Our club workshop teaches members to make parts in aluminium plate and plywood, and sends all shaped work out at present.
We want a three-axis CNC milling machine for the bench, built and repaired by members.

1. **Reach:** at least 900 x 550 mm in plan and 110 mm in height. Work 100 mm high must pass under a raised cutter.
2. **Cutting:** aluminium and plywood, with cutters up to 8 mm and a side force of 200 N at the tip. It must take the ER20 collets we own.
3. **Speed and accuracy:** at least 4,500 mm/min between cuts. Holes within 0.2 mm over a 300 mm part.
4. **Holding work:** a ready surface of at least 375 x 450 mm for our M6 clamps, carrying 300 N. Larger sheets may lie on a board that we add.
5. **Space:** everything, at all positions, within 1,700 x 1,250 mm of bench and under a shelf at 1,050 mm. The bench takes 120 kg.
6. **Supply:** one 230 V socket, 2.8 kW in all. The control cabinet stands apart, and every connection must come off at the machine.
7. **Room:** dry, with wood dust and aluminium chips. Jobs last up to two hours while people talk nearby.
8. **Safety and teaching:** an emergency stop at the operator's side, and no axis may run off its end. A group must be able to watch the cut on a screen.
9. **Number and cost:** one machine a year. Materials and bought parts should stay near €4,500; members' hours are free. We have a saw, a small mill, a router and a drill press. Other work can be ordered.

# The design

## What 200 N at the tip asks for

The cutter is the worst lever. With the slide right down, its tip is 222.5 mm below the main cross rail, so 200 N makes 45 N m there. Strength is easy at this load: the cheeks see 100 x 222.5 / 10,530 = 2.1 MPa. Stiffness against the 0.2 mm hole tolerance sets the cheeks' thickness.

At 4 mm radius, 200 N needs 0.8 N m. A 2.2 kW spindle at 24,000 rpm gives 2,200 / (2π x 400) = 0.875 N m. The inverter's 1.8 kW limit leaves 1,440 / (2π x 400) = 0.57 N m at that speed, so a cut at the full 200 N must run at 17,000 rpm or less. Water cooling avoids a loud fan.

## What moves, and on what

| Choice | Taken | Alternative, and why it loses |
|---|---|---|
| Long axis | Gantry moves, work stands still | A 900 mm table moving 900 mm sweeps 1,800 mm; the bench has 1,700 |
| Frame | Slotted aluminium profile, bolted | A welded frame needs 1.2 m rail seats machined after welding, beyond a small mill and the budget |
| X drive | One screw under the middle of the bed | Two side screws need a second motor, screw and supports |
| Cross rails | Size 30 on the beam's face, size 20 on top | Two size 20 rails on the face, with the nut housing between, need 44 + 52 + 44 = 140 mm; the beam is 120 high |
| Z guide | Rails move, carriages stay | Fixed rails would hang to about 55 mm above the clamping plate, in the way of 100 mm work |
| Screws | Ball screws, 16 x 5 | Trapezoidal screws push enough, but their play grows with wear |
| Motors | Open-loop steppers | Servos with encoders cost more on all three axes |

The single X screw must cope with a cut at the end of Y: 200 N x 310 mm = 62 N m of twist. The carriages on each cheek are 110 mm apart, so this is 564 N shared by two cheeks. Each size 20 carriage is rated 17.8 kN.

## A gantry that closes round the bed

Two 20 mm cheeks, a 15 mm beam plate and a 10 mm plate under the bed form a closed frame. Across the bed, each cheek takes about 100 N over 222.5 mm between carriage line and beam. At 158 mm width it bends F L³ / 3EI = 0.05 mm as a plain cantilever. A 15 mm cheek would bend 0.12 mm.

Because the under plate sweeps below the bed, the machine stands only on its ends. Two lower members carry the end plates.

The X rails sit on the side beams' outer faces and can't be shifted sideways. The five cross members therefore set them parallel: all are milled to 600 ±0.05 mm on one tool setting.

The size 30 guide also leaves 45 mm between beam and carriage plate. The Y nut housing fills 42 mm of it.

## Thrust on each axis

Moving masses are estimates: 47, 20 and 10 kg. Acceleration is 1 m/s², and I allow 50 N for drag on X and Y.

| Axis | Needed | Motor at 5,000 mm/min | Motor stalled |
|---|---|---|---|
| X | 200 + 47 + 50 ≈ 300 N | 1,130 N | 3,390 N |
| Y | 200 + 20 + 50 = 270 N | 1,130 N | 3,390 N |
| Z | 200 + 98 + 10 ≈ 310 N | 1,130 N | 3,390 N |

The motors hold 3 N m, with about a third left at full feed: 2π x 1 x 0.9 / 0.005 = 1,130 N. No reducer is needed. The couplings take 5 N m and the ball screws 13.5 kN. A matched pair of 7001 bearings holds each screw both ways. A crash can reach stall. An end plate then sees 3,390 / 2 x 44 / 917 = 81 MPa, and 6061-T6 yields at 240. The X screw, with its nut 1,120 mm from the fixed bearings, buckles at 2.05π² x 206,000 x 1,277 / 1,120² = 4,240 N. The bearings and the housings' screws have still to be checked for stall; if they fall short, the drivers' current must come down.

Without power, the slide's 98 N turns the Z screw with 98 x 0.005 / 2π = 0.078 N m, which the motor alone may not hold. A spring-applied brake of 0.5 N m on the motor's rear shaft holds six times that.

The long screw limits speed. Its first whirling speed is about 1,570 rpm. The catalogue formula keeps to the customary 80% of that: 15.1 x 10⁷ x 12.7 / 1,234² = 1,260 rpm. Full feed turns it at 1,000 rpm.

## Stopping at the ends

From 83 mm/s an axis needs 3.5 mm to brake. Switches trip 0.5 mm past each end of X and Y and past the top of Z. Polyurethane buffers follow 4.5 mm past X, 3 mm past Y, and 8 mm over and 5 mm under Z. Downward, Z has no switch, only the controller's soft limit and its buffer.

## Pieces for a saw, a small mill and a router

| Pieces | Material | Process and what it asks |
|---|---|---|
| Side beams, gantry profiles | 6063-T6 | Sawn; the gantry profiles' rear skins are slotted or drilled |
| Cross and lower members | 6063-T6 | Sawn long; ends milled, or routed where too long for the mill |
| Chain tray, anchors, handle bracket, tray link | 6063-T6 | Stock angle or flat bar, sawn and drilled |
| Cheeks, beam, carriage and end plates | 6061-T6 | Milled from flat plate, with no deep pockets |
| Clamps, nut housings, motor mounts, ramps, camera holder | 6061-T6 | Milled; bores cut in one set-up with their faces |
| Clamping plate, 420 x 510 x 15 | 6061-T6 | Routed; 238 M6 threads on a 30 mm grid |
| Two switch plates | Acetal | Milled |
| Two foot bars | Rubber | Routed from sheet |
| Connector tray | 5052-H32 | Laser-cut and bent, ordered out |

For one machine, moulds and castings can't pay. Rails, screws, supports, motors, brake, spindle, chains, brackets, switches and camera are bought.

## Leads and water

The power and signal leads end in sockets on a shut box behind the bed. The hose unions stand outside the box, so a leak stays off the contacts. Nine leads run inside the X chain, and the two hoses are tied outside its cross bars. The Y chain carries seven lines. The Z motor's lead also feeds its brake. A camera beside the spindle is meant to show the cut, and its gooseneck loop takes up Z's travel.

## Building and servicing

1. Bolt the bed square; add the X rails and carriages.
2. Fit the far cheek, under plate, X screw, end plates and X motor.
3. Build the beam aside, bolt it to the far cheek, add the Y screw and close with the near cheek. Square it, then ream and dowel both cheeks.
4. Add the Y carriage plates, lower in the Z slide, then fit the head, its motor and the brake.
5. Fit spindle, camera, box, chains and clamping plate.

Dowels bring the axes back square after a strip-down. Each switch setting has slots. The Y screw's supports are aligned from outside, with the gantry built.

## Check against the brief

| Target | Verdict |
|---|---|
| 900 x 550 x 110 mm | Met: 1,010 x 617 x 130 with the Y ramps moved as below; 115 of the height lies above the clamping plate |
| 100 mm work under the cutter | Met: 115 mm over the clamping plate, with the cutter 94 mm below the spindle body |
| 200 N, 8 mm cutter, ER20 | Met for force and collet, and for torque up to about 17,000 rpm: at 80% efficiency the capped spindle gives 1.44 kW, and 1,440 / (2π x 0.8) = 286 turns a second; deflection to be tested |
| 4,500 mm/min | Met by calculation: 5,000 |
| 0.2 mm over 300 mm | To be tested; the screws' lead grade isn't named yet and must be (C7 allows 0.05 mm in 300) |
| 375 x 450 mm, M6, 300 N | Met: 420 x 510; 300 N bends it 300 x 277.5³ / (48 x 69,000 x 143,400) = 0.0135 mm |
| 1,700 x 1,250 x 1,050 mm | Met as drawn: about 1,510 x 1,090 x 960, gantry travel included; the enclosure and the fixed stop must fit in what is left |
| 120 kg | Missed with full work on it: an estimated 95 kg, perhaps 108, and 300 N of work (31 kg) make 126 to 139 kg, and 3 mm enclosure walls add about 18. Two floor trestles for 200 kg each therefore come with the machine and prop the bench top under the foot bars; either could carry all 157 kg. Machine to be weighed |
| 230 V, 2.8 kW | Met with the spindle capped. At full power, 2.2 kW + 48 V x 12 A = 2.78 kW, before losses and the water pump. The inverter's limit is therefore set at 1.8 kW: 1.8 / 0.95 + 0.58 / 0.9 + 0.1 for pump, brake and controls = 2.64 kW, which leaves 0.16 kW for the screen |
| Leads and hoses come off | Met: seven sockets and two hose unions |
| Dust, two-hour jobs, noise | To be tested with the enclosure shut; if dust passes the scrapers or talk is drowned, bellows or wall linings must follow. The water cooler, still to be chosen, must shed 1.8 - 1.44 = 0.36 kW |
| Stop, end limits, view | End limits met at X and Z's top, where trip and braking take 4 mm; Y and Z's bottom need the changes below. The view isn't shown: the camera looks straight down, 69 mm beside the cutter and 68 mm above its tip, so the cut lies 45° off its axis and the holder must be tilted. The stop isn't met, while it rides on the gantry |
| €4,500 | Not costed; bought parts, enclosure and trestles must be priced before release. Sawn profile, flat plate, one X screw and open-loop motors serve it |

Points still open, and what each needs:

- Z has no lower switch. One must be added, in series with the upper.
- Lost steps go unnoticed until the next homing. If trial cuts at 200 N lose any, the motors need encoders.
- At full feed, Y touches its buffer after 2.5 mm of its 3.5 mm braking distance. Each Y ramp must therefore slide 1.5 mm inward, which leaves 617 mm of travel. A stalled crash against a cheek is still to be tested.
- The cutter can reach 15 mm below the clamping plate's surface, so the controller has a soft limit at that surface, set anew when each cutter is touched off.
- Rails have scrapers but no bellows, and the cutter has no guard. A clear polycarbonate enclosure must surround the machine within the bench space, its door locked while the spindle turns or a program moves the axes.
- The stop button rides on the near cheek, so it moves with the gantry. It must go to a fixed place outside the enclosure, at the operator's side.

I haven't drawn the enclosure or the fixed stop yet, so the model below lacks them. The enclosure's frame, its door's lock and its openings for leads and hoses have still to be worked out, and the stop's place and lead depend on its front wall. I won't release the machine for building until both are in. The trestles stand under the bench, outside the model.

design.py (build123d, millimetres) builds the pieces and their assembly, and ends with product, the parts list, where each made piece names the folder of its shop programs. Its other words: bodies: what moves as one, the first standing still; joins: how the copies of a body hold; joints: a tree, each at 0 in the pose drawn; holds_by: the pair that keeps a setting, or hand, or load; flexible: thin and springy; loops: pins that close a linkage; couples: gears, screws, belts and cables; followers: pushed along until they touch; cables: drawn only; order: each copy with the way it comes from, and how far; show: about six seconds of the product at work; carries: the load of its use; yearly: how many are made in a year; spec: the ratings, loads, sizes and flows of such a product; drives: what moves each axis; tools: tool points with their payload; unit: two parts of one bought reducer or screw; tolerances: datums, sizes and fits that matter, by piece. Part 1 of 5:

FILE: design.py
"""Three-axis moving-gantry milling machine of slotted profile and milled plate.

X runs along the bed, Y across the gantry, Z up. Each axis is a stepper, a clamp coupling and a 16 x 5 ball screw."""
import math
from collections import defaultdict, namedtuple
from itertools import accumulate

from build123d import *


EX, EY, EZ = Vector(1, 0, 0), Vector(0, 1, 0), Vector(0, 0, 1)
SIDES = (-1, 1)
ON = (Align.CENTER, Align.CENTER, Align.MIN)
UNDER = (Align.CENTER, Align.CENTER, Align.MAX)

# ---- Metric screws: ISO 4762, ISO 7380 and ISO 10642, with ISO 273 medium clearance holes
PITCH = {2: 0.4, 3: 0.5, 4: 0.7, 5: 0.8, 6: 1, 8: 1.25, 12: 1.75}
TAP_DRILL = {2: 1.6, 3: 2.5, 4: 3.3, 5: 4.2, 6: 5, 8: 6.8, 12: 10.2}
CLEARANCE = {2: 2.4, 3: 3.4, 4: 4.5, 5: 5.5, 6: 6.6, 8: 9, 12: 13.5}
COUNTERBORE = {3: 6, 4: 8, 5: 10, 6: 11, 8: 15}
HEAD = {2: 3.8, 3: 5.5, 4: 7, 5: 8.5, 6: 10, 8: 13, 12: 18}
KEY = {2: 1.5, 3: 2.5, 4: 3, 5: 4, 6: 5, 8: 6, 12: 10}
NUT_FLATS, NUT_BODY, NUT_H = {4: 7}, {4: 3.2}, {4: 5}  # ISO 10511
WASHER_HOLE, WASHER_D, WASHER_T = 5.3, 15, 1  # ISO 7093 M5
SUNK_HEAD = 2.24  # a countersunk head's diameter, in thread diameters
SQUARE_NUT_W, SQUARE_NUT_T = 8, 4  # DIN 557 M5
LOCK_WASHER_D, LOCK_WASHER_T = 8, 0.8  # DIN 6798 A M4, as squeezed
LEAD_IN = 0.5  # chamfer at the mouth of each seat
DOWEL_OVER, DOWEL_PRESS, DOWEL_SLIP = 0.01, -0.02, 0.03  # an m6 pin is pressed into a hole reamed under its size, and slips into one reamed over
DRILL_POINT = 0.3  # a 118 degree point's length, in diameters
REAM_STOCK, REAM_ROOM = 0.2, 1  # what the reamer takes; how far a dowel's hole goes past its pin, and the drill past the reamer

# ---- Slotted profile, 45 series with slot 10, and its nuts and brackets
CELL = 45
SLOT_W, SLOT_LIP, SLOT_DEEP, SLOT_ROOM, SLOT_FLOOR = 10, 4.5, 13.5, 20, 14
PROFILE_WALL, PROFILE_R, SLOT_SKIN = 1.5, 3, 1.5
CORE_THREAD = 12
CAP_T, CAP_PEG, CAP_BLADE, CAP_BARBS, CAP_BARB_H = 3, 9, 2.5, 3, 0.5
SLOT_NUT_L, SLOT_NUT_END, SLOT_NUT_W, SLOT_NUT_T, SLOT_NUT_NECK, SLOT_NUT_RIB = 22, 8, 15, 7.5, 9.7, 1.8
BRACKET_W, BRACKET_T, BRACKET_WEB = 43, 7, 3.5
BRACKET_LEG, BRACKET_HOLE = 43, CELL / 2
CORNER_LEG, CORNER_HOLE = 88, 65

# ---- Profile rails and their carriages, to the usual catalogue sizes 20 and 30
Guide = namedtuple("Guide", "width height waist pitch screw hole head sink top gap block_w block_l steel_l along across deep")
GUIDE_20 = Guide(20, 17.5, 14.6, 60, 5, 6, 9.5, 8.5, 30, 4.6, 44, 77.5, 50.5, 36, 32, 6)
GUIDE_30 = Guide(28, 26, 20.5, 80, 8, 9, 14, 12, 45, 6, 60, 120.4, 93, 60, 40, 10)

# ---- Bed
BED_L, BED_CLEAR = 1200, 600  # the members' ends are milled: the cross members space the X rails, and the lower members seat the end plates
CROSS_BAND, LOWER_BAND = 0.05, 0.1  # plus or minus, on their lengths
BED_W = BED_CLEAR + 2 * CELL
BED_UNDER = 45
BED_TOP = BED_UNDER + 2 * CELL
UPPER_SLOT, LOWER_SLOT = BED_TOP - CELL / 2, BED_UNDER + CELL / 2
CROSS_PITCH = (BED_L - 2 * CELL) / 4
CROSS_X = [k * CROSS_PITCH for k in range(-2, 3)]
LOWER_Y = BED_CLEAR / 2 - CELL
END_H, END_T, END_BRACE_Y = 75, 10, 67
END_BRACE_SCREW = {-1: 35, 1: 16}  # at the idle end the braces' screws stand 18 proud of the plate
FOOT_L, FOOT_W, FOOT_T, FOOT_OUT, FOOT_CROWN = 710, 76, 20, 25, 6
FOOT_SCREW_Y, FOOT_SINK, FOOT_SINK_D = (-270, -150, 150, 270), 10, WASHER_D + 1
TUNNEL_Y, TUNNEL_W, TUNNEL_H = 100, 12, 8  # the X motor's lead passes under the foot
FIXTURE_L, FIXTURE_W, FIXTURE_T, FIXTURE_X, FIXTURE_Y = 420, 510, 15, -135, 18
GRID, GRID_THREAD, GRID_COLUMNS, GRID_ROWS = 30, 6, 14, 17
FIXTURE_SCREW_Y = 195
SPARE_BEAM_X = (-555, -205, 205, 385, 560)  # nuts left in the top slots, for a full-size table
SPARE_CROSS = ((-1, -180), (1, -10), (-1, 150))

# ---- Gantry
GANTRY_X = -409
PLATE_T, PLATE_W = 15, 120
CHEEK_W, CHEEK_TOP_W, CHEEK_H, CHEEK_KNEE, CHEEK_T = 190, 135, 420, 137, 20
CHEEK_IN = BED_W / 2 + GUIDE_20.top
CHEEK_OUT = CHEEK_IN + CHEEK_T
CHEEK_REAR = GANTRY_X - CHEEK_W / 2
X_BLOCK_PITCH = 110
BEAM_L = 2 * CHEEK_IN
MAIN_RAIL_GAP = 1  # the main Y rail stops short of each cheek, which seats on the gantry plate alone
MAIN_RAIL_L = BEAM_L - 2 * MAIN_RAIL_GAP
BEAM_UNDER = BED_TOP + 200
BEAM_TOP = BEAM_UNDER + PLATE_W
BEAM_FACE = CHEEK_REAR + PLATE_T
CHEEK_UNDER = BEAM_TOP - CHEEK_H
UNDER_W, UNDER_T, UNDER_SCREW_PITCH = 155, 10, 68
PROFILE_X = CHEEK_REAR - CELL / 2
PROFILE_REAR = CHEEK_REAR - CELL
PROFILE_LOW, PROFILE_HIGH = BEAM_UNDER + CELL / 2, BEAM_TOP - CELL / 2
PROFILE_SCREW_PITCH, TRAY_SCREW_PITCH = 50, 345
BEAM_SCREW_Z = (10, 50, 112)
BEAM_DOWEL_Z = (35, 63)  # reamed through cheek and plate once the gantry is square
ANGLE_LONG, ANGLE_SHORT, ANGLE_T = 60, 40, 3
TRAY_TOP = BEAM_UNDER + ANGLE_T
X_ANCHOR_L, X_ANCHOR_X, X_ANCHOR_Z, X_ANCHOR_SCREW = 40, GANTRY_X - 12, 349, (10, 24)

# ---- Y carriage and Z slide
CARRIAGE_Y = -265
A_REAR = BEAM_FACE + GUIDE_30.top
B_REAR = A_REAR + PLATE_T
B_FACE = B_REAR + PLATE_T
C_REAR = B_FACE + GUIDE_20.top
C_FACE = C_REAR + PLATE_T
A_UNDER, A_H = 325, 420
B_UNDER, B_H = 330, 200
C_UNDER, C_H = 320, 400
A_TOP = A_UNDER + A_H
HEAD_TOP = A_TOP + PLATE_T
SHELF_L = 125
SHELF_UNDER = BEAM_TOP + GUIDE_20.top
SHELF_TOP, SHELF_REAR = SHELF_UNDER + PLATE_T, A_REAR - SHELF_L
EDGE_SCREW_PITCH = 45
B_MIDDLE_SCREW_Z, B_SIDE_SCREW, B_DOWEL_Z = (27, 135, 185), (45, 100), (10, 150)
A_DOWEL_Y, CLAMP_DOWEL_Y = 42, 52
Z_RAIL_L, Z_RAIL_Y = 350, (PLATE_W - GUIDE_20.block_w) / 2
LAND_H, LAND_END = 2, 5  # the Z rails and the near carriages are pushed against the sides of a land on their plate
LAND_RELIEF = 0.5  # the far carriages stand clear of plate B's land, and take their place from their rail
B_LAND_W, C_LAND_W = 2 * Z_RAIL_Y - GUIDE_20.block_w, 2 * Z_RAIL_Y - GUIDE_20.width
Y_ANCHOR_L, Y_ANCHOR_LEG, Y_ANCHOR_Y, Y_ANCHOR_SCREWS_APART = 35, 20, CARRIAGE_Y - 12, 20
CLAMP_L, CLAMP_SIDE, CLAMP_NOSE_W, CLAMP_SLIT, CLAMP_SCREW_PITCH = 116, 84, 56, 2, 20
PINCH_X, PINCH_SEAT, PINCH_POCKET_RUN = 108, 12, 1
LOWER_CLAMP_TOP, UPPER_CLAMP_TOP = 354, 524
SPINDLE_OUT = 60
SPINDLE_X = C_FACE + SPINDLE_OUT
CAMERA_D, CAMERA_L, CAMERA_OUT, CAMERA_X, CAMERA_TIP = 12, 55, 14, SPINDLE_X - 1, 328
GOOSENECK_D, GOOSENECK_CLIP_X = 8, CAMERA_X - 4
HANDLE_L, HANDLE_TILT, NECK_D, NECK_FROM = 245, 46, 12, 195
# A lined saddle grips the handle's rigid neck, on an angle that is screwed to plate A
HANDLE_GRIP, HANDLE_BRACKET_L, HANDLE_BRACKET_OUT, HANDLE_BRACKET_Z, HANDLE_SADDLE_BACK, HANDLE_SCREW = 224, 30, 45, 669, 21, (8, 8)
SADDLE_W, SADDLE_HOLES, SADDLE_EAR = 10, 24, 4.5
HOLDER_L, HOLDER_FLANGE, HOLDER_BOSS_W, HOLDER_BOSS, HOLDER_SCREW = 46, 5, 18, 26, 17.5
HOLDER_STEP, HOLDER_STEP_R = CAMERA_X - C_FACE - HOLDER_L / 2 - 3, 6  # the holder's flange lies flush in a step of the lower clamp, clear of the cheek
GUARD_L, GUARD_H, GUARD_T, GUARD_CORNER, GUARD_SCREW_IN, GUARD_SCREW_X = 40, 38, 8, 8, 3.5, (10, 26)
Y_GUARD_L, Y_GUARD_IN, Y_GUARD_SCREWS_APART = 50, 1.5, 28

# The controller brakes at 1000 mm/s2, which takes 3.5 from the full feed.
X_TRAVEL, Y_TRAVEL, Z_TRAVEL, Z_SPARE = BED_L - CHEEK_W, 620, 130, 5
TRIP_PAST = 0.5
BUFFER_D, BUFFER_L, BUFFER_SEAT = 10, 18, 9.8
BUFFER_PROUD = {"X": 13, "Y": 2, "Z": 13}  # they are met 4.5 past the ends of X, 3 past those of Y, and 8 over and 5 under Z's
X_BUFFER_Y, Y_BUFFER_Z, Z_BUFFER_AT = 50, (35, 85), (12, 18)
X_ENDS = {s: s * X_TRAVEL / 2 for s in SIDES}
Y_ENDS = {s: s * Y_TRAVEL / 2 for s in SIDES}
X_RANGE = [X_ENDS[s] - GANTRY_X for s in SIDES]
Y_RANGE = [Y_ENDS[s] - CARRIAGE_Y for s in SIDES]
Z_RANGE = [Z_SPARE - Z_TRAVEL, Z_SPARE]

# ---- Ball screw 16 x 5 with a DIN 69051 flanged nut, its ends machined for BK12 and BF12 supports
SCREW_D, SCREW_ROOT, LEAD, SCREW_WAY = 16, 12.7, 5, 20
JOURNAL_D, JOURNAL_L, JOURNAL_THREAD_L = 12, 36, 14
TAIL_D, TAIL_L, Z_TAIL_L = 10, 12, 22
IDLE_D, IDLE_L, IDLE_SHOULDER, GROOVE_D, GROOVE_W = 10, 11, 6, 9.6, 1.1
NUT_D, NUT_L, FLANGE_D, FLANGE_T, FLANGE_FLATS, FLANGE_PCD = 28, 50, 48, 10, 40, 38
FLANGE_ANGLES = (0, 45, 135, 180, 225, 315)
NIPPLE_ANGLE, NIPPLE_FLATS, NIPPLE_HEAD, NIPPLE_L = 157.5, 7, 6.5, 6  # DIN 71412 M6
NUT_NIPPLES = {"X": (0, 0), "Y": (90, 0), "Z": (45, 25)}  # each nut's nipple is bent and turned to face an open side
HOUSING_W, HOUSING_L, HOUSING_CROWN, HOUSING_CORNER, HOUSING_ACROSS, HOUSING_ALONG = 52, 36, 20, 6, 40, 20
X_HOUSING_H, HOUSING_H = 27, 22  # centre heights
X_SCREW_Z = CHEEK_UNDER + X_HOUSING_H
Y_SCREW_X, Y_SCREW_Z = A_REAR - HOUSING_H, BEAM_TOP - 40
Z_SCREW_X, Z_NUT_Z = C_REAR - HOUSING_H, 683
Z_THREAD_L = HEAD_TOP - (B_UNDER + B_H) - 2  # the nut stops on plate B before it can leave the thread
X_THREAD_L = BED_L + 2 * END_T + IDLE_SHOULDER
Y_THREAD_L = 2 * CHEEK_OUT + IDLE_SHOULDER
SUPPORT_W, SUPPORT_BASE, SUPPORT_WING, SUPPORT_CROWN, SUPPORT_CROWN_W = 60, 25, 7.5, 18, 35
SUPPORT_ACROSS, SUPPORT_ROWS, SUPPORT_ALONG = 46, (0, -18), 13
SUPPORT_PLAY, NUT_SLOT_DEEP = 1, 10  # the cheeks' holes are oversize and their nuts float in slots, so the Y screw is aligned from outside
FIXED_L, FLOATING_L, COVER_T, COVER_W = 25, 20, 5, 34
SPACER_D, INNER_SPACER_L, OUTER_SPACER_L, LOCK_NUT_W, LOCK_NUT_T = 16, 4, 7, 19, 8
BEARING_7001, BEARING_6000, BEARING_608 = (12, 28, 8), (10, 26, 8), (8, 22, 7)
BEARING_7005, BEARING_7002 = (25, 47, 12), (15, 32, 9)
COUPLING_D, COUPLING_L, COUPLING_HUB, COUPLING_RELIEF, COUPLING_FROM_MOTOR = 25, 28, 8, 12, 7

# ---- Stepper, 60 square with the NEMA 23 face, and its mounts
MOTOR_W, MOTOR_L, MOTOR_FLANGE, MOTOR_FRONT, MOTOR_REAR, MOTOR_CORNER = 60, 88, 7, 16, 14, 11
MOTOR_PILOT, MOTOR_PILOT_H, MOTOR_HOLES = 38.1, 1.6, 47.14
MOTOR_SHAFT_D, MOTOR_SHAFT_L, MOTOR_STUB_D, MOTOR_STUB_L = 8, 20.6, 6.35, 14
ROTOR_D, AIR_GAP, MOTOR_COIL_D, MOTOR_OUTLET = 36, 0.15, 50, 11
PILOT_BORE = 38.2
MOUNT_L, MOUNT_GAP, MOUNT_LOW, MOUNT_HIGH, MOTOR_PLATE_T, MOUNT_SCREW = 72, 48, 35, 31, 10, 18
MOUNT_W, LEG_L = MOUNT_GAP + 2 * PLATE_T, MOUNT_L - MOTOR_PLATE_T
NOTCH_L, NOTCH_LOW, NOTCH_HIGH, NOTCH_R, REBATE = 31, 25.5, 16, 3.5, 1.5
TOWER_H, TOWER_W, TOWER_T, TOWER_REAR, TOWER_FRONT, TOWER_WINDOW = 70, 66, 12, 55, 29, 36
TAPE_W, TAPE_T, TAPE_PATCH_L, FLAG_W, FLAG_L, FLAG_T = 19, 0.4, 66, 10, 20, 1.2
MOTOR_PLUG, SWITCH_PLUG = (22, 9, 16), (8, 6, 22)
BRAKE_D, BRAKE_L, BRAKE_FLANGE_D, BRAKE_FLANGE_T, BRAKE_SCREW, BRAKE_THREAD = 36, 30, 54, 3, 23, 6  # on the Z motor's rear face
BRAKE_DISC_D, BRAKE_DISC_T, BRAKE_HUB_D, BRAKE_HUB_L = 28, 3, 20, 12
BRAKE_PINCH = (5.5, -3, 9)  # where the head of the hub's pinch screw seats

# ---- Water-cooled spindle, 80 body with an ER20 collet; heights from the body's lower face
SPINDLE_D, SPINDLE_L, SPINDLE_RING, SPINDLE_CAP, NOSE_D, NOSE_L = 80, 212, 12, 14, 58, 22
STATOR_D, STATOR_BORE, STATOR_FROM, STATOR_L, END_TURNS = 62, 38, 55, 100, 16
JACKET_IN, JACKET_OUT, PORT_R, PORT_D, PORT_ANGLES, BARB_H = 66, 73, 34, 4, (180, 105), 18
COLLET_NUT_D, COLLET_NUT_L, COLLET_NUT_TOP, CUTTER_D, CUTTER_L, CUTTER_OUT = 34, 20, -38, 8, 63, 94
SOCKET_AT, SOCKET_D, SOCKET_H, EARTH_AT = (2, -6), 18, 36, (-24, -22)

# ---- Switches, stop button, chains and connectors
SWITCH_L, SWITCH_H, SWITCH_T, SWITCH_BELOW, SWITCH_HOLES = 19.8, 10.2, 6.4, 2.9, 9.5
LEVER_HINGE, LEVER_L, LEVER_LIFT, LEVER_SWING, LEVER_W, ROLLER_D, ROLLER_RISE = (-8.6, 7.6), 16, 12.5, 10.5, 3.6, 4.8, 3.4
ROLLER_X, PRESSED = 7, 14.4  # the roller's place along the switch, and its crest on a ramp: it switches at 14.8 and bottoms at 14
TRIP_LEAD = 1.3  # it switches this far before the roller is on the flat
SETTING = 3  # the ramps and the Z switch's plate have slots of this run: each is set 0.4 past its own switch's click
GUARD_GAP = SETTING / 2 + 0.5  # the Z switch's plate stands off plate A, so that it can be set both ways
SWITCH_SEAL = 3.5  # the potted base that the lead leaves
X_SWITCH_X, Z_BEVEL = -57, 3  # the bevel on plate C is the Z switch's ramp
Z_SWITCH_Z = C_UNDER + C_H + Z_SPARE + TRIP_PAST - Z_BEVEL + TRIP_LEAD - ROLLER_X
RAMP_L, RAMP_FLAT, RAMP_RISE, RAMP_FACE, RAMP_SCREWS, RAMP_FLOOR = 50, 36, 4, 9, 24, 9
RAMP_T = {"X": 28, "Y": 14}  # the Y ramps stay 9.5 clear of the lane that the Y chain's bend rolls along
RAMP_PAST = TRIP_PAST + TRIP_LEAD + RAMP_FLAT / 2
RAMP_SLOT_W, RAMP_SLOT_RUN = 8, 48  # the Y ramps slide in slots through the upper profile's skin
STOP_X, STOP_Z, STOP_W, STOP_BASE, STOP_LID, STOP_WALL = GANTRY_X - 20, 311, 68, 32, 15, 2.5
STOP_HEAD_D, STOP_RISE, STOP_TRAVEL, STOP_FIX, STOP_ENTRY = 40, 29, 4, (16, 22), 16
TIE_MOUNT_W, TIE_MOUNT_T, TIE_W, TIE_T = 25, 2, 4, 1
TIE_BAR_W, TIE_BAR_UNDER, TIE_BAR_T, TIE_HEAD = 5, 3.6, 1.2, (4, 5)
SHELF_TIE, PLATE_TIE_Y, PLATE_TIE_Z, TOWER_TIE_Z, TOWER_TIE_LEAD = (PROFILE_X, CARRIAGE_Y + 42), CARRIAGE_Y + 44, (550, 640), 52, 22
CHAIN_PITCH, CHAIN_W, CHAIN_H, CHAIN_R = 34, 38, 24, 55
CHAIN_WALL, CHAIN_PLAY, CHAIN_EYE, CHAIN_PIN, CHAIN_BAR = 2, 0.2, 18, 6, 12
CHAIN_INSIDE = CHAIN_W - 4 * CHAIN_WALL - 2 * CHAIN_PLAY
CHAIN_FOLD = 2 * math.degrees(math.asin(CHAIN_PITCH / 2 / CHAIN_R))  # a link folds so far on the one before, one way only
CHAIN_END_T = 2.5  # an end's plate stands proud of the links, which fold clear of what it is bolted to
CHAIN_SEAT = CHAIN_H / 2 - CHAIN_WALL + CHAIN_END_T
CHAIN_END_L, CHAIN_END_SCREW, TONGUE_L, TONGUE_TIE, TONGUE_LIFT, PACK_H = 24, (14, 8), 14, 32, 4, 11
X_CHAIN_Y, X_CHAIN_FROM, X_CHAIN_TO, X_TIED_LINKS = 426, 50, GANTRY_X + 12, (12, 16, 21, 25, 27)
Y_CHAIN_X, Y_CHAIN_FROM, Y_CHAIN_TO = SHELF_REAR - ANGLE_T - 0.5 - CHAIN_W / 2, CHEEK_IN - 44, CARRIAGE_Y - 35
# Each chain's links, and how the stiff leads share the turn of its bow among the links that are in it
X_LINKS, X_BOW = 31, (14, 20, 22, 22, 20, 18, 16, 13, 10, 7, 4, 2)
Y_LINKS, Y_BOW = 30, (14, 27, 31, 31, 28, 22, 15, 9, 5, 2)
HOSE_D, CLIP_T, CLIP_SQUEEZE, CLIP_REACH, STUD_D, STUD_L = 8, 1.5, 0.5, 11, 4, 12
EARTH_D, LUG_HOLE, LUG_W, LUG_T, LUG_REACH, LUG_TUBE, LUG_BORE, LUG_CRIMP = 4, 4.3, 8, 1.6, 14, 5.4, 4, 7
FRAME_EARTH_Y, FRAME_EARTH_Z, GANTRY_EARTH_X, GANTRY_EARTH_Z = 255, 42, GANTRY_X - 51, 320

# ---- Behind the bed a sheet tray, linked to the drive end plate, carries the X chain, a shut connector box and, apart from it, the hose unions
LINK_T, LINK_W, LINK_Z, LINK_FROM, LINK_SCREW_Y = 6, 12, 27.5, 225, (235, 290)
PANEL_T, PANEL_H, PANEL_START = 2, 33, -320
PANEL_END = BED_L / 2 + PANEL_T  # the flange and its screws' heads lie on the link's outer face, beyond the stroke of the X buffers
PANEL_FRONT, PANEL_REAR, PANEL_BACK, PANEL_FLANGE, PANEL_SCREW_Y = -46, 78, 46, (-62, -26), (-56, -36)  # from the X chain's line
PANEL_STEP_X = 500  # the tray widens here to its flange, which stands clear of the chain's lane
UNION_X, UNION_Z, UNION_TAB = {"flow": -20, "return": 10}, 20, (-40, 30)
EARTH_CLIP_X, EARTH_CLIP_Y = (150, 500), -26  # the bed's earth lead crosses behind the chain's fixed end, and is clipped in front of its lane
BOX_X, BOX_Y, BOX_L, BOX_W, BOX_H, BOX_WALL, BOX_LID, BOX_POST = -210, 451, 200, 100, 50, 3, 5, 7
BOX_STUDS, BOX_BOSSES, BOX_BOSS_D, BOX_BOSS_H = ((-60, 15), (60, -30)), ((-35, -31), (20, -31), (0, 12)), 10, 8
SOCKET_Z, SOCKET_BACK, SOCKET_L, WALL_PLAY = 26, 10, 11.5, 0.2
SOCKET_X = {"camera": -69, "switches": -48, "stop": -25, "Z motor": 0, "Y motor": 27, "X motor": 54}
GLAND_Y, SMALL_GLAND_Y, SMALL_GLAND_Z = -13, 23, {"X motor": 14, "earth": 36}
GLAND_THREAD, SMALL_GLAND_THREAD, GLAND_IN, GLAND_OUT, GLAND_SEAL_L, GLAND_BORE = 32, 12, 9, 18, 10, 26
# Thread and poles of each kind of socket: no plug fits a socket of another circuit.
SOCKETS = {"Hose union": (10, 0), "Camera socket": (8, 4), "Stop socket": (12, 5), "Switch socket": (14, 6), "Motor socket": (16, 6), "Spindle socket": (20, 4)}
LEAD_D = {"flow": HOSE_D, "return": HOSE_D, "spindle": 7, "Z motor": 6, "Y motor": 6, "stop": 5, "camera": 4, "X switch": 4, "Y switch": 4, "Z switch": 4, "earth": EARTH_D}
# Each lead's place, across and up: in the gland's insert, about the middle of each chain, and over the bridge of a tie mount
IN_GLAND = {"spindle": (0, 7), "camera": (-7, 3), "Z motor": (7, 3), "Y motor": (0, 0), "stop": (8, -4), "X switch": (-9, -4), "Y switch": (3, -9), "Z switch": (-3, -9), "earth": (-4.5, -4.2)}
IN_CHAIN = {"X": {"earth": (-12.5, -3.5), "stop": (-7.8, -3), "Y motor": (-2.1, -2.5), "Z motor": (4.1, -2.5), "spindle": (11, -2),
                  "X switch": (-12.5, 3.5), "Y switch": (-4, 3.5), "Z switch": (4, 3.5), "camera": (12.5, 3.5),
                  "return": (-HOSE_D / 2, (CHAIN_H + HOSE_D) / 2), "flow": (HOSE_D / 2, (CHAIN_H + HOSE_D) / 2)},  # the hoses are tied on outside the cross bars
            "Y": {"spindle": (-11, -2), "flow": (-3.5, -1.5), "return": (4.5, -1.5), "Z motor": (11.5, -2.5), "camera": (-12.5, 3.5), "Z switch": (0.5, 3.5), "Y switch": (12.5, 3.5)}}
IN_BUNDLE = {"spindle": (6.5, 3.5), "flow": (2.2, 9.7), "return": (-5.6, 8), "Z switch": (-4.9, 2), "Z motor": (0, 3)}


def facing(at, out, along=None):
    """A place at a point, with its z along out and its x along along."""
    return Location(Plane(origin=at, x_dir=along, z_dir=out))


def corner(at, first, second):
    """The place of a bracket whose legs run along first and second."""
    return facing(at, first.cross(second), first)


def spaced(pitch, count):
    return [(k - (count - 1) / 2) * pitch for k in range(count)]


def polar(radius, angle):
    return radius * math.cos(math.radians(angle)), radius * math.sin(math.radians(angle))


def rail_holes(guide, length):
    return spaced(guide.pitch, int((length - guide.head - 4) // guide.pitch) + 1)


# ================================================================ Where the pieces stand
END_AT = {s: facing((s * BED_L / 2, 0, FOOT_T), s * EX, s * EY) for s in SIDES}
FOOT_AT = {s: facing((s * (BED_L / 2 + FOOT_OUT - FOOT_W / 2), 0, 0), EZ, s * EY) for s in SIDES}
LOWER_AT = {s: Pos(0, s * LOWER_Y, LOWER_SLOT) for s in SIDES}
FIXTURE_AT = Pos(FIXTURE_X, FIXTURE_Y, BED_TOP)
X_RAIL_AT = {s: facing((0, s * BED_W / 2, UPPER_SLOT), s * EY, EX) for s in SIDES}
X_BLOCKS_AT = {s: [facing((GANTRY_X + e * X_BLOCK_PITCH / 2, s * BED_W / 2, UPPER_SLOT), s * EY, e * EX) for e in SIDES] for s in SIDES}
NEAR_CHEEK_AT = facing((GANTRY_X, -CHEEK_IN, CHEEK_UNDER), -EY, EX)
FAR_CHEEK_AT = facing((GANTRY_X, CHEEK_OUT, CHEEK_UNDER), -EY, EX)
UNDER_AT = facing((GANTRY_X, 0, CHEEK_UNDER - UNDER_T), EZ, EY)
BEAM_AT = facing((CHEEK_REAR, 0, BEAM_UNDER), EX, EY)
UPPER_PROFILE_AT = facing((PROFILE_X, 0, PROFILE_HIGH), EZ, -EY)
LOWER_PROFILE_AT = facing((PROFILE_X, 0, PROFILE_LOW), -EZ, EY)
MAIN_RAIL_AT = facing((BEAM_FACE, 0, PROFILE_LOW), EX, EY)
TOP_RAIL_AT = facing((PROFILE_X, 0, BEAM_TOP), EZ, EY)
MAIN_BLOCK_AT, TOP_BLOCK_AT = MAIN_RAIL_AT * Pos(CARRIAGE_Y, 0, 0), TOP_RAIL_AT * Pos(CARRIAGE_Y, 0, 0)
TRAY_AT = facing((PROFILE_REAR, 0, BEAM_UNDER), EZ, EY)
X_ANCHOR_AT = Pos(X_ANCHOR_X, CHEEK_OUT, X_ANCHOR_Z)
Y_ANCHOR_AT = facing((SHELF_REAR, Y_ANCHOR_Y, SHELF_TOP - Y_ANCHOR_LEG), -EX, -EY)
A_AT = facing((A_REAR, CARRIAGE_Y, A_UNDER), EX, EY)
B_AT = facing((B_REAR, CARRIAGE_Y, B_UNDER), EX, EY)
C_AT = facing((C_REAR, CARRIAGE_Y, C_UNDER), EX, EY)
SHELF_AT = Pos(A_REAR - SHELF_L / 2, CARRIAGE_Y, SHELF_UNDER)
TOP_PLATE_AT = Pos(C_FACE - PLATE_W / 2, CARRIAGE_Y, A_TOP)
Z_RAILS_AT = [facing((C_REAR, CARRIAGE_Y + s * Z_RAIL_Y, C_UNDER + Z_RAIL_L / 2), -EX, EZ) for s in SIDES]
Z_BLOCKS_AT = [facing((C_REAR, CARRIAGE_Y + s * Z_RAIL_Y, B_UNDER + (B_H + e * (B_H - GUIDE_20.block_l)) / 2), -EX, e * EZ) for s in SIDES for e in SIDES]  # nipples outward
LOWER_CLAMP_AT, UPPER_CLAMP_AT = (Pos(C_FACE, CARRIAGE_Y, top - PLATE_T) for top in (LOWER_CLAMP_TOP, UPPER_CLAMP_TOP))
SPINDLE_AT = Pos(SPINDLE_X, CARRIAGE_Y, LOWER_CLAMP_TOP)
NEAR_EDGE, FAR_EDGE = (CARRIAGE_Y + s * PLATE_W / 2 for s in SIDES)
CAMERA_Y = NEAR_EDGE + HOLDER_FLANGE - CAMERA_OUT
HOLDER_AT = facing((CAMERA_X, NEAR_EDGE + HOLDER_FLANGE, LOWER_CLAMP_TOP - PLATE_T), EZ, -EX)
GOOSENECK_CLIP_AT = facing((GOOSENECK_CLIP_X - CLIP_REACH, NEAR_EDGE, UPPER_CLAMP_TOP - PLATE_T / 2), -EY, -EZ)
HANDLE_BRACKET_AT = facing((A_REAR, FAR_EDGE + HANDLE_BRACKET_OUT, HANDLE_BRACKET_Z), -EX, -EZ)
HANDLE_SADDLE_AT = facing(HANDLE_BRACKET_AT.position - EX * HANDLE_SADDLE_BACK, EY, EX.rotate(Axis.Y, -HANDLE_TILT))
HANDLE_AT = HANDLE_SADDLE_AT * facing((-HANDLE_GRIP, 0, NECK_D / 2), EX, EY)
GUARD_AT = facing((B_REAR, NEAR_EDGE + GUARD_T, A_TOP), -EY, EX)
Y_GUARD_AT = facing((SHELF_REAR + Y_GUARD_IN, CARRIAGE_Y, SHELF_UNDER), EX, EY)
STOP_AT = facing((STOP_X, -CHEEK_OUT, STOP_Z), -EY, EX)
CHEEK_MOUNT_AT = facing((GANTRY_X - 9, -CHEEK_OUT, 208), -EY, EX)
PANEL_AT = Pos(0, X_CHAIN_Y, 0)
LINK_AT = facing((BED_L / 2 - LINK_T / 2, LINK_FROM, LINK_Z), EX, EY)
BOX_AT = Pos(BOX_X, BOX_Y, PANEL_T)
# A chain's place lies on the pivot of its fixed end, with x along the lying links. Its moving end lies so far along and above that, and its axis moves it this way along x.
Chain = namedtuple("Chain", "at links bow reach rise way")
CHAINS = {"X": Chain(Pos(X_CHAIN_FROM, X_CHAIN_Y, PANEL_T + CHAIN_SEAT), X_LINKS, X_BOW, X_CHAIN_TO - X_CHAIN_FROM, X_ANCHOR_Z + ANGLE_T - PANEL_T, 1),
          "Y": Chain(facing((Y_CHAIN_X, Y_CHAIN_FROM, TRAY_TOP + CHAIN_SEAT), EZ, -EY), Y_LINKS, Y_BOW, Y_CHAIN_FROM - Y_CHAIN_TO, Y_ANCHOR_AT.position.Z + ANGLE_T - TRAY_TOP, -1)}
FIXED_END_AT = {a: chain.at for a, chain in CHAINS.items()}
MOVING_END_AT = {a: chain.at * facing((chain.reach, 0, chain.rise), -EZ, -EX) for a, chain in CHAINS.items()}
EARTH_CLIPS_AT = [PANEL_AT * facing((x, EARTH_CLIP_Y, PANEL_T), EZ, -EX) for x in EARTH_CLIP_X]
STUDS_AT = {"chain": [FIXED_END_AT["X"] * Pos(-CHAIN_END_SCREW[0], s * CHAIN_END_SCREW[1], -CHAIN_SEAT - PANEL_T) for s in SIDES],
            "clips": [at * Pos(0, 0, -PANEL_T) for at in EARTH_CLIPS_AT], "box": [BOX_AT * Pos(x, y, -PANEL_T) for x, y in BOX_STUDS]}
# A socket's place lies on its wall's inner face and a gland's on the outer face; the z of both points out.
UNIONS_AT = {way: PANEL_AT * facing((x, PANEL_REAR, UNION_Z), EY, EX) for way, x in UNION_X.items()}
SOCKETS_AT = {**{way: BOX_AT * facing((x, BOX_W / 2 - BOX_WALL, SOCKET_Z), EY, EX) for way, x in SOCKET_X.items()},
              "spindle": BOX_AT * facing((BOX_WALL - BOX_L / 2, GLAND_Y, SOCKET_Z + IN_GLAND["spindle"][1]), -EX, EY)}
SOCKET_KINDS = {way: "Motor socket" if "motor" in way else "Switch socket" if way == "switches" else way.capitalize() + " socket" for way in SOCKETS_AT}
GLAND_AT = BOX_AT * facing((BOX_L / 2, GLAND_Y, SOCKET_Z), EX, EY)
SMALL_GLANDS_AT = {way: BOX_AT * facing((BOX_L / 2, SMALL_GLAND_Y, z), EX, EY) for way, z in SMALL_GLAND_Z.items()}
BOX_LUGS_AT = {way: BOX_AT * facing((x, y, BOX_BOSS_H), EZ, along) for way, (x, y), along in zip(("socket", "gantry", "frame"), BOX_BOSSES, (-EX, EX, EX))}
FRAME_EARTH_AT = facing((BED_L / 2 + END_T, FRAME_EARTH_Y, FRAME_EARTH_Z), EX, EY)
GANTRY_EARTH_AT = facing((GANTRY_EARTH_X, CHEEK_OUT, GANTRY_EARTH_Z), EY, -EX)

# A drive's place lies on the face that carries its support, and its z points to the motor. A support's y points to its crown.
DRIVE_AT = {"X": facing((BED_L / 2 + END_T, 0, X_SCREW_Z), EX, EY),
            "Y": facing((Y_SCREW_X, -CHEEK_OUT, Y_SCREW_Z), -EY, -EZ),
            "Z": facing((Z_SCREW_X, CARRIAGE_Y, HEAD_TOP), EZ, -EY)}
IDLE_AT = {"X": facing((-BED_L / 2 - END_T, 0, X_SCREW_Z), -EX, -EY), "Y": facing((Y_SCREW_X, CHEEK_OUT, Y_SCREW_Z), EY, EX)}
FIXED_AT = {**DRIVE_AT, "Y": facing(DRIVE_AT["Y"].position, -EY, -EX)}
NUT_AT = {"X": facing((GANTRY_X - HOUSING_L / 2, 0, X_SCREW_Z), EX, EY),
          "Y": facing((Y_SCREW_X, CARRIAGE_Y - HOUSING_L / 2, Y_SCREW_Z), EY, -EZ),
          "Z": facing((Z_SCREW_X, CARRIAGE_Y, Z_NUT_Z), EZ, EY)}
MOTOR_FACE = {"X": MOUNT_L, "Y": MOUNT_L, "Z": TOWER_H + TOWER_T}
MOTOR_AT = {a: DRIVE_AT[a] * facing((0, 0, MOTOR_FACE[a]), -EZ, along) for a, along in (("X", -EX), ("Y", EY), ("Z", -EY))}
MOTOR_PLATE_AT = {a: DRIVE_AT[a] * Pos(0, 0, LEG_L) for a in "XY"}
BRAKE_AT = MOTOR_AT["Z"] * facing((0, 0, -MOTOR_L), -EZ, EX)
X_LEGS_AT = [DRIVE_AT["X"] * facing((x, 0, 0), EX, EY) for x in (MOUNT_GAP / 2, -MOUNT_W / 2)]
Y_LEGS_AT = [DRIVE_AT["Y"] * facing((s * MOUNT_W / 2, (MOUNT_HIGH - MOUNT_LOW) / 2, 0), -s * EX, -s * EY) for s in SIDES]
TOWER_REAR_AT = DRIVE_AT["Z"] * facing((0, -TOWER_REAR, 0), EY, -EX)
TOWER_FRONT_AT = DRIVE_AT["Z"] * facing((0, TOWER_FRONT - TOWER_T, 0), EY, -EX)
TOWER_TOP_AT = DRIVE_AT["Z"] * Pos(0, 0, TOWER_H)

SWITCH_AT = {"X": facing((GANTRY_X + X_SWITCH_X, CHEEK_IN, LOWER_SLOT - RAMP_FACE - PRESSED), -EY, EX),
             "Y": facing((SHELF_REAR + Y_GUARD_IN + GUARD_T, CARRIAGE_Y + ROLLER_X, PROFILE_HIGH + RAMP_FACE + PRESSED), EX, -EY),
             "Z": facing((C_REAR - PRESSED, NEAR_EDGE + GUARD_T, Z_SWITCH_Z), EY, EZ)}
# A plug's place lies on the face that it is stuck to, its y pointing out and its z along the lead toward the switch or motor
SWITCH_PLUGS_AT = {"X": facing((CHEEK_REAR, CHEEK_IN + CHEEK_T / 2, 125), -EZ, -EY), "Y": facing((SHELF_REAR + 12, FAR_EDGE, SHELF_UNDER), -EY, -EX),
                   "Z": facing((Z_SCREW_X + 4, FAR_EDGE - 20, HEAD_TOP), EX, EY)}
Z_PLUG_AT = facing((A_REAR - 20, FAR_EDGE - 12, HEAD_TOP), EX, EY)
X_RAMPS_AT = [facing((X_SWITCH_X + ROLLER_X + X_ENDS[s] + s * RAMP_PAST, BED_W / 2, LOWER_SLOT), EY, -EX) for s in SIDES]
Y_RAMPS_AT = [facing((PROFILE_REAR, Y_ENDS[s] + s * RAMP_PAST, PROFILE_HIGH), -EX, EY) for s in SIDES]
# A tie mount's place has its x along the bundle.
BUNDLE_MOUNTS_AT = [Pos(*SHELF_TIE, SHELF_TOP), *[facing((A_REAR, PLATE_TIE_Y, z), -EX, EZ) for z in PLATE_TIE_Z]]
TOWER_TIE_AT = facing((Z_SCREW_X + TOWER_FRONT, CARRIAGE_Y, HEAD_TOP + TOWER_TIE_Z), EZ, EX)

# A buffer's place lies at the mouth of its seat. X's meet the under plate, Y's the cheeks, Z's the nut's housing and flange.
X_BUFFERS_AT = {e: [facing((e * BED_L / 2, s * X_BUFFER_Y, CHEEK_UNDER - UNDER_T / 2), -e * EX) for s in SIDES] for e in SIDES}
Y_BUFFERS_AT = {s: [A_AT * facing((s * PLATE_W / 2, z, PLATE_T / 2), s * EX) for z in Y_BUFFER_Z] for s in SIDES}
UPPER_BUFFERS_AT = [facing((Z_SCREW_X + Z_BUFFER_AT[0], CARRIAGE_Y + s * Z_BUFFER_AT[1], A_TOP), -EZ) for s in SIDES]
LOWER_BUFFERS_AT = [B_AT * facing((0, B_H, PLATE_T / 2), EY)]

FLAT_BRACKETS_AT = [corner((x + e * CELL, s * BED_CLEAR / 2, UPPER_SLOT), e * EX, -s * EY) for x in CROSS_X[1:-1] for e in SIDES for s in SIDES]
CORNER_BRACKETS_AT = [corner((e * (BED_L / 2 - 2 * CELL), s * BED_CLEAR / 2, UPPER_SLOT), -e * EX, -s * EY) for e in SIDES for s in SIDES]
UNDER_BRACKETS_AT = {s: [corner((x + e * CELL / 2, s * (LOWER_Y - CELL), BED_TOP - CELL), -EZ, -s * EY) for x in CROSS_X[1:-1] for e in SIDES] for s in SIDES}
END_BRACKETS_AT = {e: [corner((e * BED_L / 2, s * END_BRACE_Y, BED_TOP - CELL), -EZ, -e * EX) for s in SIDES] for e in SIDES}
HEAD_BRACKETS_AT = [corner((A_REAR, CARRIAGE_Y + s * (PLATE_W - BRACKET_W) / 2, A_TOP), -EZ, -EX) for s in SIDES]


# ================================================================ How the chains lie
# A chain's bow rolls at half its axis's travel. It turns just so far that the last link meets the moving end.
def folds(chain, lying, turn):
    """How far each link is folded on the one before, when so many links lie flat."""
    whole, part = divmod(lying, 1)
    shares = [0] * (int(whole) + 1) + list(chain.bow) + [0] * chain.links
    return [(part * shares[k] + (1 - part) * shares[k + 1]) * turn / sum(chain.bow) for k in range(chain.links)]


def pivots(angles):
    """The links' pivots, along and above the fixed end's."""
    steps = [polar(CHAIN_PITCH, heading) for heading in accumulate(angles)]
    return list(accumulate(steps, lambda at, step: (at[0] + step[0], at[1] + step[1]), initial=(0, 0)))


def where(rising, goal, low, high):
    """Where a rising function reaches a goal."""
    while high - low > 1e-7:
        middle = (low + high) / 2
        low, high = (middle, high) if rising(middle) < goal else (low, middle)
    return low


def bowed(chain, lying):
    return folds(chain, lying, where(lambda turn: -pivots(folds(chain, lying, turn))[-1][1], -chain.rise, 140, 200))


def travel_at(chain, lying):
    return chain.way * (pivots(bowed(chain, lying))[-1][0] - chain.reach)


def lying_at(chain, travel):
    return where(lambda lying: chain.way * travel_at(chain, lying), chain.way * travel, 0, chain.links - len(chain.bow) + 3)


LYING = {a: lying_at(chain, 0) for a, chain in CHAINS.items()}
FOLDS = {a: bowed(chain, LYING[a]) for a, chain in CHAINS.items()}
LINKS_AT = {a: [chain.at * Location((along, 0, up), (0, -heading, 0)) for (along, up), heading in zip(pivots(FOLDS[a]), accumulate(FOLDS[a]))] for a, chain in CHAINS.items()}
NEVER_LIFTED = {"X": int(lying_at(CHAINS["X"], X_RANGE[0])), "Y": int(lying_at(CHAINS["Y"], Y_RANGE[1]))}
FRAME = {"X": "bed", "Y": "gantry", "Z": "carriage"}
DRIVEN = {"X": "gantry", "Y": "carriage", "Z": "slide"}
LINK_BODIES = {a: [FRAME[a] if k < NEVER_LIFTED[a] else f"{a} link {k + 1}" for k in range(chain.links)] for a, chain in CHAINS.items()}


# ================================================================ Screwed joints
# Each joint is stated once. It gives the screws, the holes of the piece that they clamp, and the threads or nuts that take them.
# A place lies on the clamped piece's outer face with its z pointing out; grip is that piece's thickness, sink its counterbore.
Screws = namedtuple("Screws", "d length grip places sink head play locked", defaults=(0, "Cap", 0, False))
Drilling = namedtuple("Drilling", "kind d at out depth sink play", defaults=(0, 0))
Slot = namedtuple("Slot", "at out along width run depth")
Dowels = namedtuple("Dowels", "d length places")  # a place lies in the joint's face, half-way along its pin


def on(places, points, out=EZ):
    """Screw places at points of each of the places."""
    return [place * facing(point, out) for place in (places if isinstance(places, list) else [places]) for point in points]


def rail_screws(guide, length, places, screw):
    return Screws(guide.screw, screw, guide.height, on(places, [(x, 0, guide.height) for x in rail_holes(guide, length)]), guide.sink)


def block_screws(guide, places, grip, screw, sink=0):
    points = [(e * guide.along / 2, s * guide.across / 2, guide.top + grip) for e in SIDES for s in SIDES]
    return Screws(guide.screw, screw, grip, on(places, points), sink)


def leg_screws(places, hole=BRACKET_HOLE, first=18):
    """The screws through the first and through the second leg of brackets."""
    return (Screws(8, first, BRACKET_T, on(places, [(hole, BRACKET_T, 0)], EY)), Screws(8, 18, BRACKET_T, on(places, [(BRACKET_T, hole, 0)], EX)))


def support_screws(place, grip):
    return Screws(5, grip + 10, grip, on(place, [(s * SUPPORT_ACROSS / 2, y, grip) for s in SIDES for y in SUPPORT_ROWS]))


def support_bolts(place, grip):
    """From outside, through the support and into square nuts in the cheek's inner face."""
    return support_screws(place, grip)._replace(length=grip + CHEEK_T - NUT_SLOT_DEEP + SQUARE_NUT_T + 1, play=SUPPORT_PLAY)


def housing_screws(axis, height, grip, screw, sink):
    points = [(s * HOUSING_ACROSS / 2, -height - grip, (HOUSING_L + e * HOUSING_ALONG) / 2) for s in SIDES for e in SIDES]
    return Screws(5, screw, grip, on(NUT_AT[axis], points, -EY), sink)


def ramp_screws(places, thick):
    return Screws(5, 20, thick, on(places, [(x, 0, thick) for x in spaced(RAMP_SCREWS, 2)]), thick - RAMP_FLOOR)


def earth_screws(places, length):
    """Each earth lug has a screw of its own, with a serrated washer."""
    return Screws(4, length, LUG_T + LOCK_WASHER_T, on(places, [(0, 0, LUG_T + LOCK_WASHER_T)]))


def chain_end_screws(place, side):
    """Through the plate of a fixed end (-1) or of a moving end (1)."""
    return Screws(4, 12, CHAIN_END_T, on(place, [(side * CHAIN_END_SCREW[0], s * CHAIN_END_SCREW[1], side * (CHAIN_H / 2 - CHAIN_WALL)) for s in SIDES], -side * EZ))


FLAT_BRACKET_SCREWS = leg_screws(FLAT_BRACKETS_AT)
CORNER_BRACKET_SCREWS = leg_screws(CORNER_BRACKETS_AT, CORNER_HOLE)
UNDER_BRACKET_SCREWS = leg_screws(UNDER_BRACKETS_AT[-1] + UNDER_BRACKETS_AT[1])
END_BRACKET_SCREWS = {e: leg_screws(END_BRACKETS_AT[e], first=END_BRACE_SCREW[e]) for e in SIDES}
HEAD_BRACKET_SCREWS = leg_screws(HEAD_BRACKETS_AT)
END_SCREWS = {e: Screws(CORE_THREAD, 30, END_T, on(END_AT[e], [(s * LOWER_Y + y, LOWER_SLOT - FOOT_T, END_T) for s in SIDES for y in spaced(CELL, 2)])) for e in SIDES}
FOOT_SCREWS = {e: Screws(5, 20, FOOT_T, on(END_AT[e], [(y, -FOOT_T, END_T / 2) for y in FOOT_SCREW_Y], -EY), FOOT_SINK, locked=True) for e in SIDES}
FIXTURE_SCREWS = Screws(6, 20, FIXTURE_T, on(Pos(), [(x + CELL / 2, FIXTURE_Y + s * FIXTURE_SCREW_Y, BED_TOP + FIXTURE_T) for x in CROSS_X[1:3] for s in SIDES]), 6.5)
X_RAIL_SCREWS = rail_screws(GUIDE_20, BED_L, list(X_RAIL_AT.values()), 20)
X_RAMP_SCREWS, Y_RAMP_SCREWS = ramp_screws(X_RAMPS_AT, RAMP_T["X"]), ramp_screws(Y_RAMPS_AT, RAMP_T["Y"])

CHEEK_SCREWS = {s: block_screws(GUIDE_20, X_BLOCKS_AT[s], CHEEK_T, 25) for s in SIDES}
UNDER_SCREWS = {s: Screws(6, 25, UNDER_T, on(UNDER_AT, [(s * (CHEEK_IN + CHEEK_T / 2), x, 0) for x in spaced(UNDER_SCREW_PITCH, 3)], -EZ), 0, "Button") for s in SIDES}
BEAM_SCREWS = {s: Screws(6, 25, CHEEK_T, on(BEAM_AT, [(s * CHEEK_OUT, z, PLATE_T / 2) for z in BEAM_SCREW_Z], s * EX), 6.5) for s in SIDES}
UPPER_PROFILE_SCREWS = Screws(6, 20, PLATE_T, on(BEAM_AT, [(y, PLATE_W - CELL / 2, PLATE_T) for y in spaced(PROFILE_SCREW_PITCH, 15)]), 6.5)
LOWER_PROFILE_SCREWS = Screws(6, 20, PLATE_T, on(BEAM_AT, [(y, CELL / 2, PLATE_T) for y in spaced(2 * GUIDE_30.pitch, 5)]), 6.5)
MAIN_RAIL_SCREWS = rail_screws(GUIDE_30, MAIN_RAIL_L, MAIN_RAIL_AT, 30)
TOP_RAIL_SCREWS = rail_screws(GUIDE_20, BEAM_L, TOP_RAIL_AT, 20)
TRAY_SCREWS = Screws(5, 14, ANGLE_T, on(TRAY_AT, [(y, ANGLE_T, CELL / 2) for y in spaced(TRAY_SCREW_PITCH, 3)], EY), locked=True)
X_ANCHOR_SCREWS = Screws(5, 16, ANGLE_T, on(X_ANCHOR_AT, [(s * X_ANCHOR_SCREW[0], ANGLE_T, X_ANCHOR_SCREW[1]) for s in SIDES], EY), locked=True)
FIXED_END_SCREWS, MOVING_END_SCREWS = chain_end_screws(FIXED_END_AT["Y"], -1), {a: chain_end_screws(at, 1) for a, at in MOVING_END_AT.items()}
STOP_SCREWS = Screws(4, 12, STOP_WALL, on(STOP_AT, [(s * STOP_FIX[0], s * STOP_FIX[1], STOP_WALL) for s in SIDES]))

MAIN_BLOCK_SCREWS = block_screws(GUIDE_30, MAIN_BLOCK_AT, PLATE_T, 16, 8.5)
TOP_BLOCK_SCREWS = block_screws(GUIDE_20, TOP_BLOCK_AT, PLATE_T, 20)

SHELF_SCREWS = Screws(6, 20, PLATE_T, on(SHELF_AT, [(SHELF_L / 2 + PLATE_T, y, PLATE_T / 2) for y in spaced(EDGE_SCREW_PITCH, 3)], EX), 6.5)
B_SCREWS = (Screws(6, 20, PLATE_T + LAND_H, on(B_AT, [(0, z, PLATE_T + LAND_H) for z in B_MIDDLE_SCREW_Z]), 6.5 + LAND_H),
            Screws(6, 20, PLATE_T, on(B_AT, [(s * B_SIDE_SCREW[0], B_SIDE_SCREW[1], PLATE_T) for s in SIDES]), 6.5))
Z_BLOCK_SCREWS = block_screws(GUIDE_20, Z_BLOCKS_AT, PLATE_T, 14, 6)
Z_RAIL_SCREWS = rail_screws(GUIDE_20, Z_RAIL_L, Z_RAILS_AT, 18)
TOP_PLATE_SCREWS = Screws(6, 20, PLATE_T, on(A_AT, [(y, A_H + PLATE_T, PLATE_T / 2) for y in spaced(EDGE_SCREW_PITCH, 3)], EY), 6.5)
GUARD_SCREWS = Screws(3, 16, PLATE_T, on(GUARD_AT, [(x, PLATE_T, GUARD_SCREW_IN) for x in GUARD_SCREW_X], EY), 8)
Y_GUARD_SCREWS = Screws(3, 16, PLATE_T, on(Y_GUARD_AT, [(x, PLATE_T, GUARD_T / 2) for x in spaced(Y_GUARD_SCREWS_APART, 2)], EY), 8)
Y_ANCHOR_SCREWS = Screws(4, 12, ANGLE_T, on(Y_ANCHOR_AT, [(x, Y_ANCHOR_LEG - PLATE_T / 2, ANGLE_T) for x in spaced(Y_ANCHOR_SCREWS_APART, 2)]), 0, "Countersunk", locked=True)
HANDLE_BRACKET_SCREWS = Screws(4, 12, ANGLE_T, on(HANDLE_BRACKET_AT, [(s * HANDLE_SCREW[1], HANDLE_BRACKET_OUT + HANDLE_SCREW[0], ANGLE_T) for s in SIDES]), 0, "Countersunk", locked=True)
SADDLE_SCREWS = Screws(4, 12, CLIP_T, on(HANDLE_SADDLE_AT, [(0, y, CLIP_T) for y in spaced(SADDLE_HOLES, 2)]))
GOOSENECK_CLIP_SCREWS = Screws(4, 8, CLIP_T, on(GOOSENECK_CLIP_AT, [(0, 0, CLIP_T)]), locked=True)
LOWER_CLAMP_SCREWS, UPPER_CLAMP_SCREWS = (Screws(6, 20, PLATE_T + LAND_H, on(at, [(-PLATE_T - LAND_H, y, PLATE_T / 2) for y in spaced(CLAMP_SCREW_PITCH, 3)], -EX), 6.5 + LAND_H)
                                          for at in (LOWER_CLAMP_AT, UPPER_CLAMP_AT))
PINCH_SCREWS = Screws(6, 25, PINCH_SEAT + CLAMP_SLIT / 2, on([LOWER_CLAMP_AT, UPPER_CLAMP_AT], [(PINCH_X, -PINCH_SEAT, PLATE_T / 2)], -EY))
HOLDER_SCREWS = Screws(4, 12, HOLDER_FLANGE, on(HOLDER_AT, [(s * HOLDER_SCREW, HOLDER_FLANGE, PLATE_T / 2) for s in SIDES], EY), 0, "Countersunk")
CAMERA_SCREWS = Screws(3, 8, 2, on(HOLDER_AT, [(0, CAMERA_OUT + CAMERA_D / 2 + 8, PLATE_T / 2)], EY), locked=True)

FIXED_SCREWS = {"X": support_screws(FIXED_AT["X"], FIXED_L), "Y": support_bolts(FIXED_AT["Y"], FIXED_L), "Z": support_screws(FIXED_AT["Z"], FIXED_L)}
FLOATING_SCREWS = {"X": support_screws(IDLE_AT["X"], FLOATING_L), "Y": support_bolts(IDLE_AT["Y"], FLOATING_L)}
FLANGE_SCREWS = {a: Screws(5, 20, FLANGE_T, on(NUT_AT[a], [(*polar(FLANGE_PCD / 2, angle), -FLANGE_T) for angle in FLANGE_ANGLES], -EZ)) for a in "XYZ"}
HOUSING_SCREWS = {"X": housing_screws("X", X_HOUSING_H, UNDER_T, 16, 5.5), "Y": housing_screws("Y", HOUSING_H, PLATE_T, 20, 5.5), "Z": housing_screws("Z", HOUSING_H, PLATE_T, 25, 0)}
MOTOR_SCREWS = {a: Screws(5, 16, MOTOR_FLANGE, on(MOTOR_AT[a], [(e * MOTOR_HOLES / 2, s * MOTOR_HOLES / 2, -MOTOR_FLANGE) for e in SIDES for s in SIDES], -EZ)) for a in "XYZ"}
MOTOR_PLATE_SCREWS = {a: Screws(4, 20, MOTOR_PLATE_T, on(MOTOR_PLATE_AT[a], [(s * (MOUNT_W - PLATE_T) / 2, (MOUNT_HIGH - MOUNT_LOW) / 2 + e * MOUNT_SCREW, MOTOR_PLATE_T) for s in SIDES for e in SIDES]), 0, "Countersunk") for a in "XY"}
BRAKE_SCREWS = Screws(3, 8, BRAKE_FLANGE_T, on(BRAKE_AT, [(s * BRAKE_SCREW, 0, BRAKE_FLANGE_T) for s in SIDES]), locked=True)
BRAKE_PINCH_SCREWS = Screws(3, 8, -BRAKE_PINCH[1], on(BRAKE_AT, [BRAKE_PINCH], -EY), locked=True)
TOWER_WALLS = (PLATE_T / 2 - TOWER_REAR, TOWER_FRONT - TOWER_T / 2)
MOTOR_PLATE_SCREWS["Z"] = Screws(4, 20, TOWER_T, on(TOWER_TOP_AT, [(s * 12, y, TOWER_T) for y in TOWER_WALLS for s in SIDES]), 0, "Countersunk")
# The legs' screws are driven from the machine's side, and tightened last: the coupling, clamped on both shafts, first brings the mount into line.
LEG_SCREWS = {"X": Screws(4, 20, END_T, on(X_LEGS_AT, [(x, -END_T, PLATE_T / 2) for x in (-(MOUNT_LOW + NOTCH_LOW) / 2, (MOUNT_HIGH + NOTCH_HIGH) / 2)], -EY)),
              "Y": Screws(4, 25, CHEEK_T, on(Y_LEGS_AT, [(s * MOUNT_SCREW / 2, -CHEEK_T, (PLATE_T - REBATE) / 2) for s in SIDES], -EY), 4.5, play=SUPPORT_PLAY),
              "Z": Screws(4, 20, PLATE_T, on(DRIVE_AT["Z"], [(s * (TOWER_W + TOWER_WINDOW) / 4, y, -PLATE_T) for y in TOWER_WALLS for s in SIDES], -EZ), 4.5)}
SWITCH_SCREWS = {a: Screws(2, length, SWITCH_T, on(SWITCH_AT[a], [(x, 0, SWITCH_T) for x in spaced(SWITCH_HOLES, 2)]), locked=a == "X") for a, length in zip("XYZ", (10, 12, 12))}
FRAME_EARTH_SCREWS, GANTRY_EARTH_SCREWS, BOX_EARTH_SCREWS = earth_screws(FRAME_EARTH_AT, 12), earth_screws(GANTRY_EARTH_AT, 12), earth_screws(list(BOX_LUGS_AT.values()), 8)
LINK_SCREWS = Screws(4, 16, END_T, on(Pos(), [(BED_L / 2 + END_T, y, LINK_Z) for y in LINK_SCREW_Y], EX), 0, "Countersunk")
PANEL_SCREWS = Screws(4, 8, PANEL_T, on(PANEL_AT, [(PANEL_END, y, LINK_Z) for y in PANEL_SCREW_Y], EX), locked=True)
BOX_POSTS = [(e * (BOX_L / 2 - BOX_POST), s * (BOX_W / 2 - BOX_POST)) for e in SIDES for s in SIDES]
LID_SCREWS = Screws(4, 12, BOX_LID, on(BOX_AT, [(x, y, BOX_H + BOX_LID) for x, y in BOX_POSTS]), 0, "Countersunk")

# Dowels keep the axes square through a crash or a strip-down. Plate A's two rest on the main carriage's side
BEAM_DOWELS = {s: Dowels(8, 2 * CHEEK_T, on(BEAM_AT, [(s * CHEEK_IN, z, PLATE_T / 2) for z in BEAM_DOWEL_Z], s * EX)) for s in SIDES}
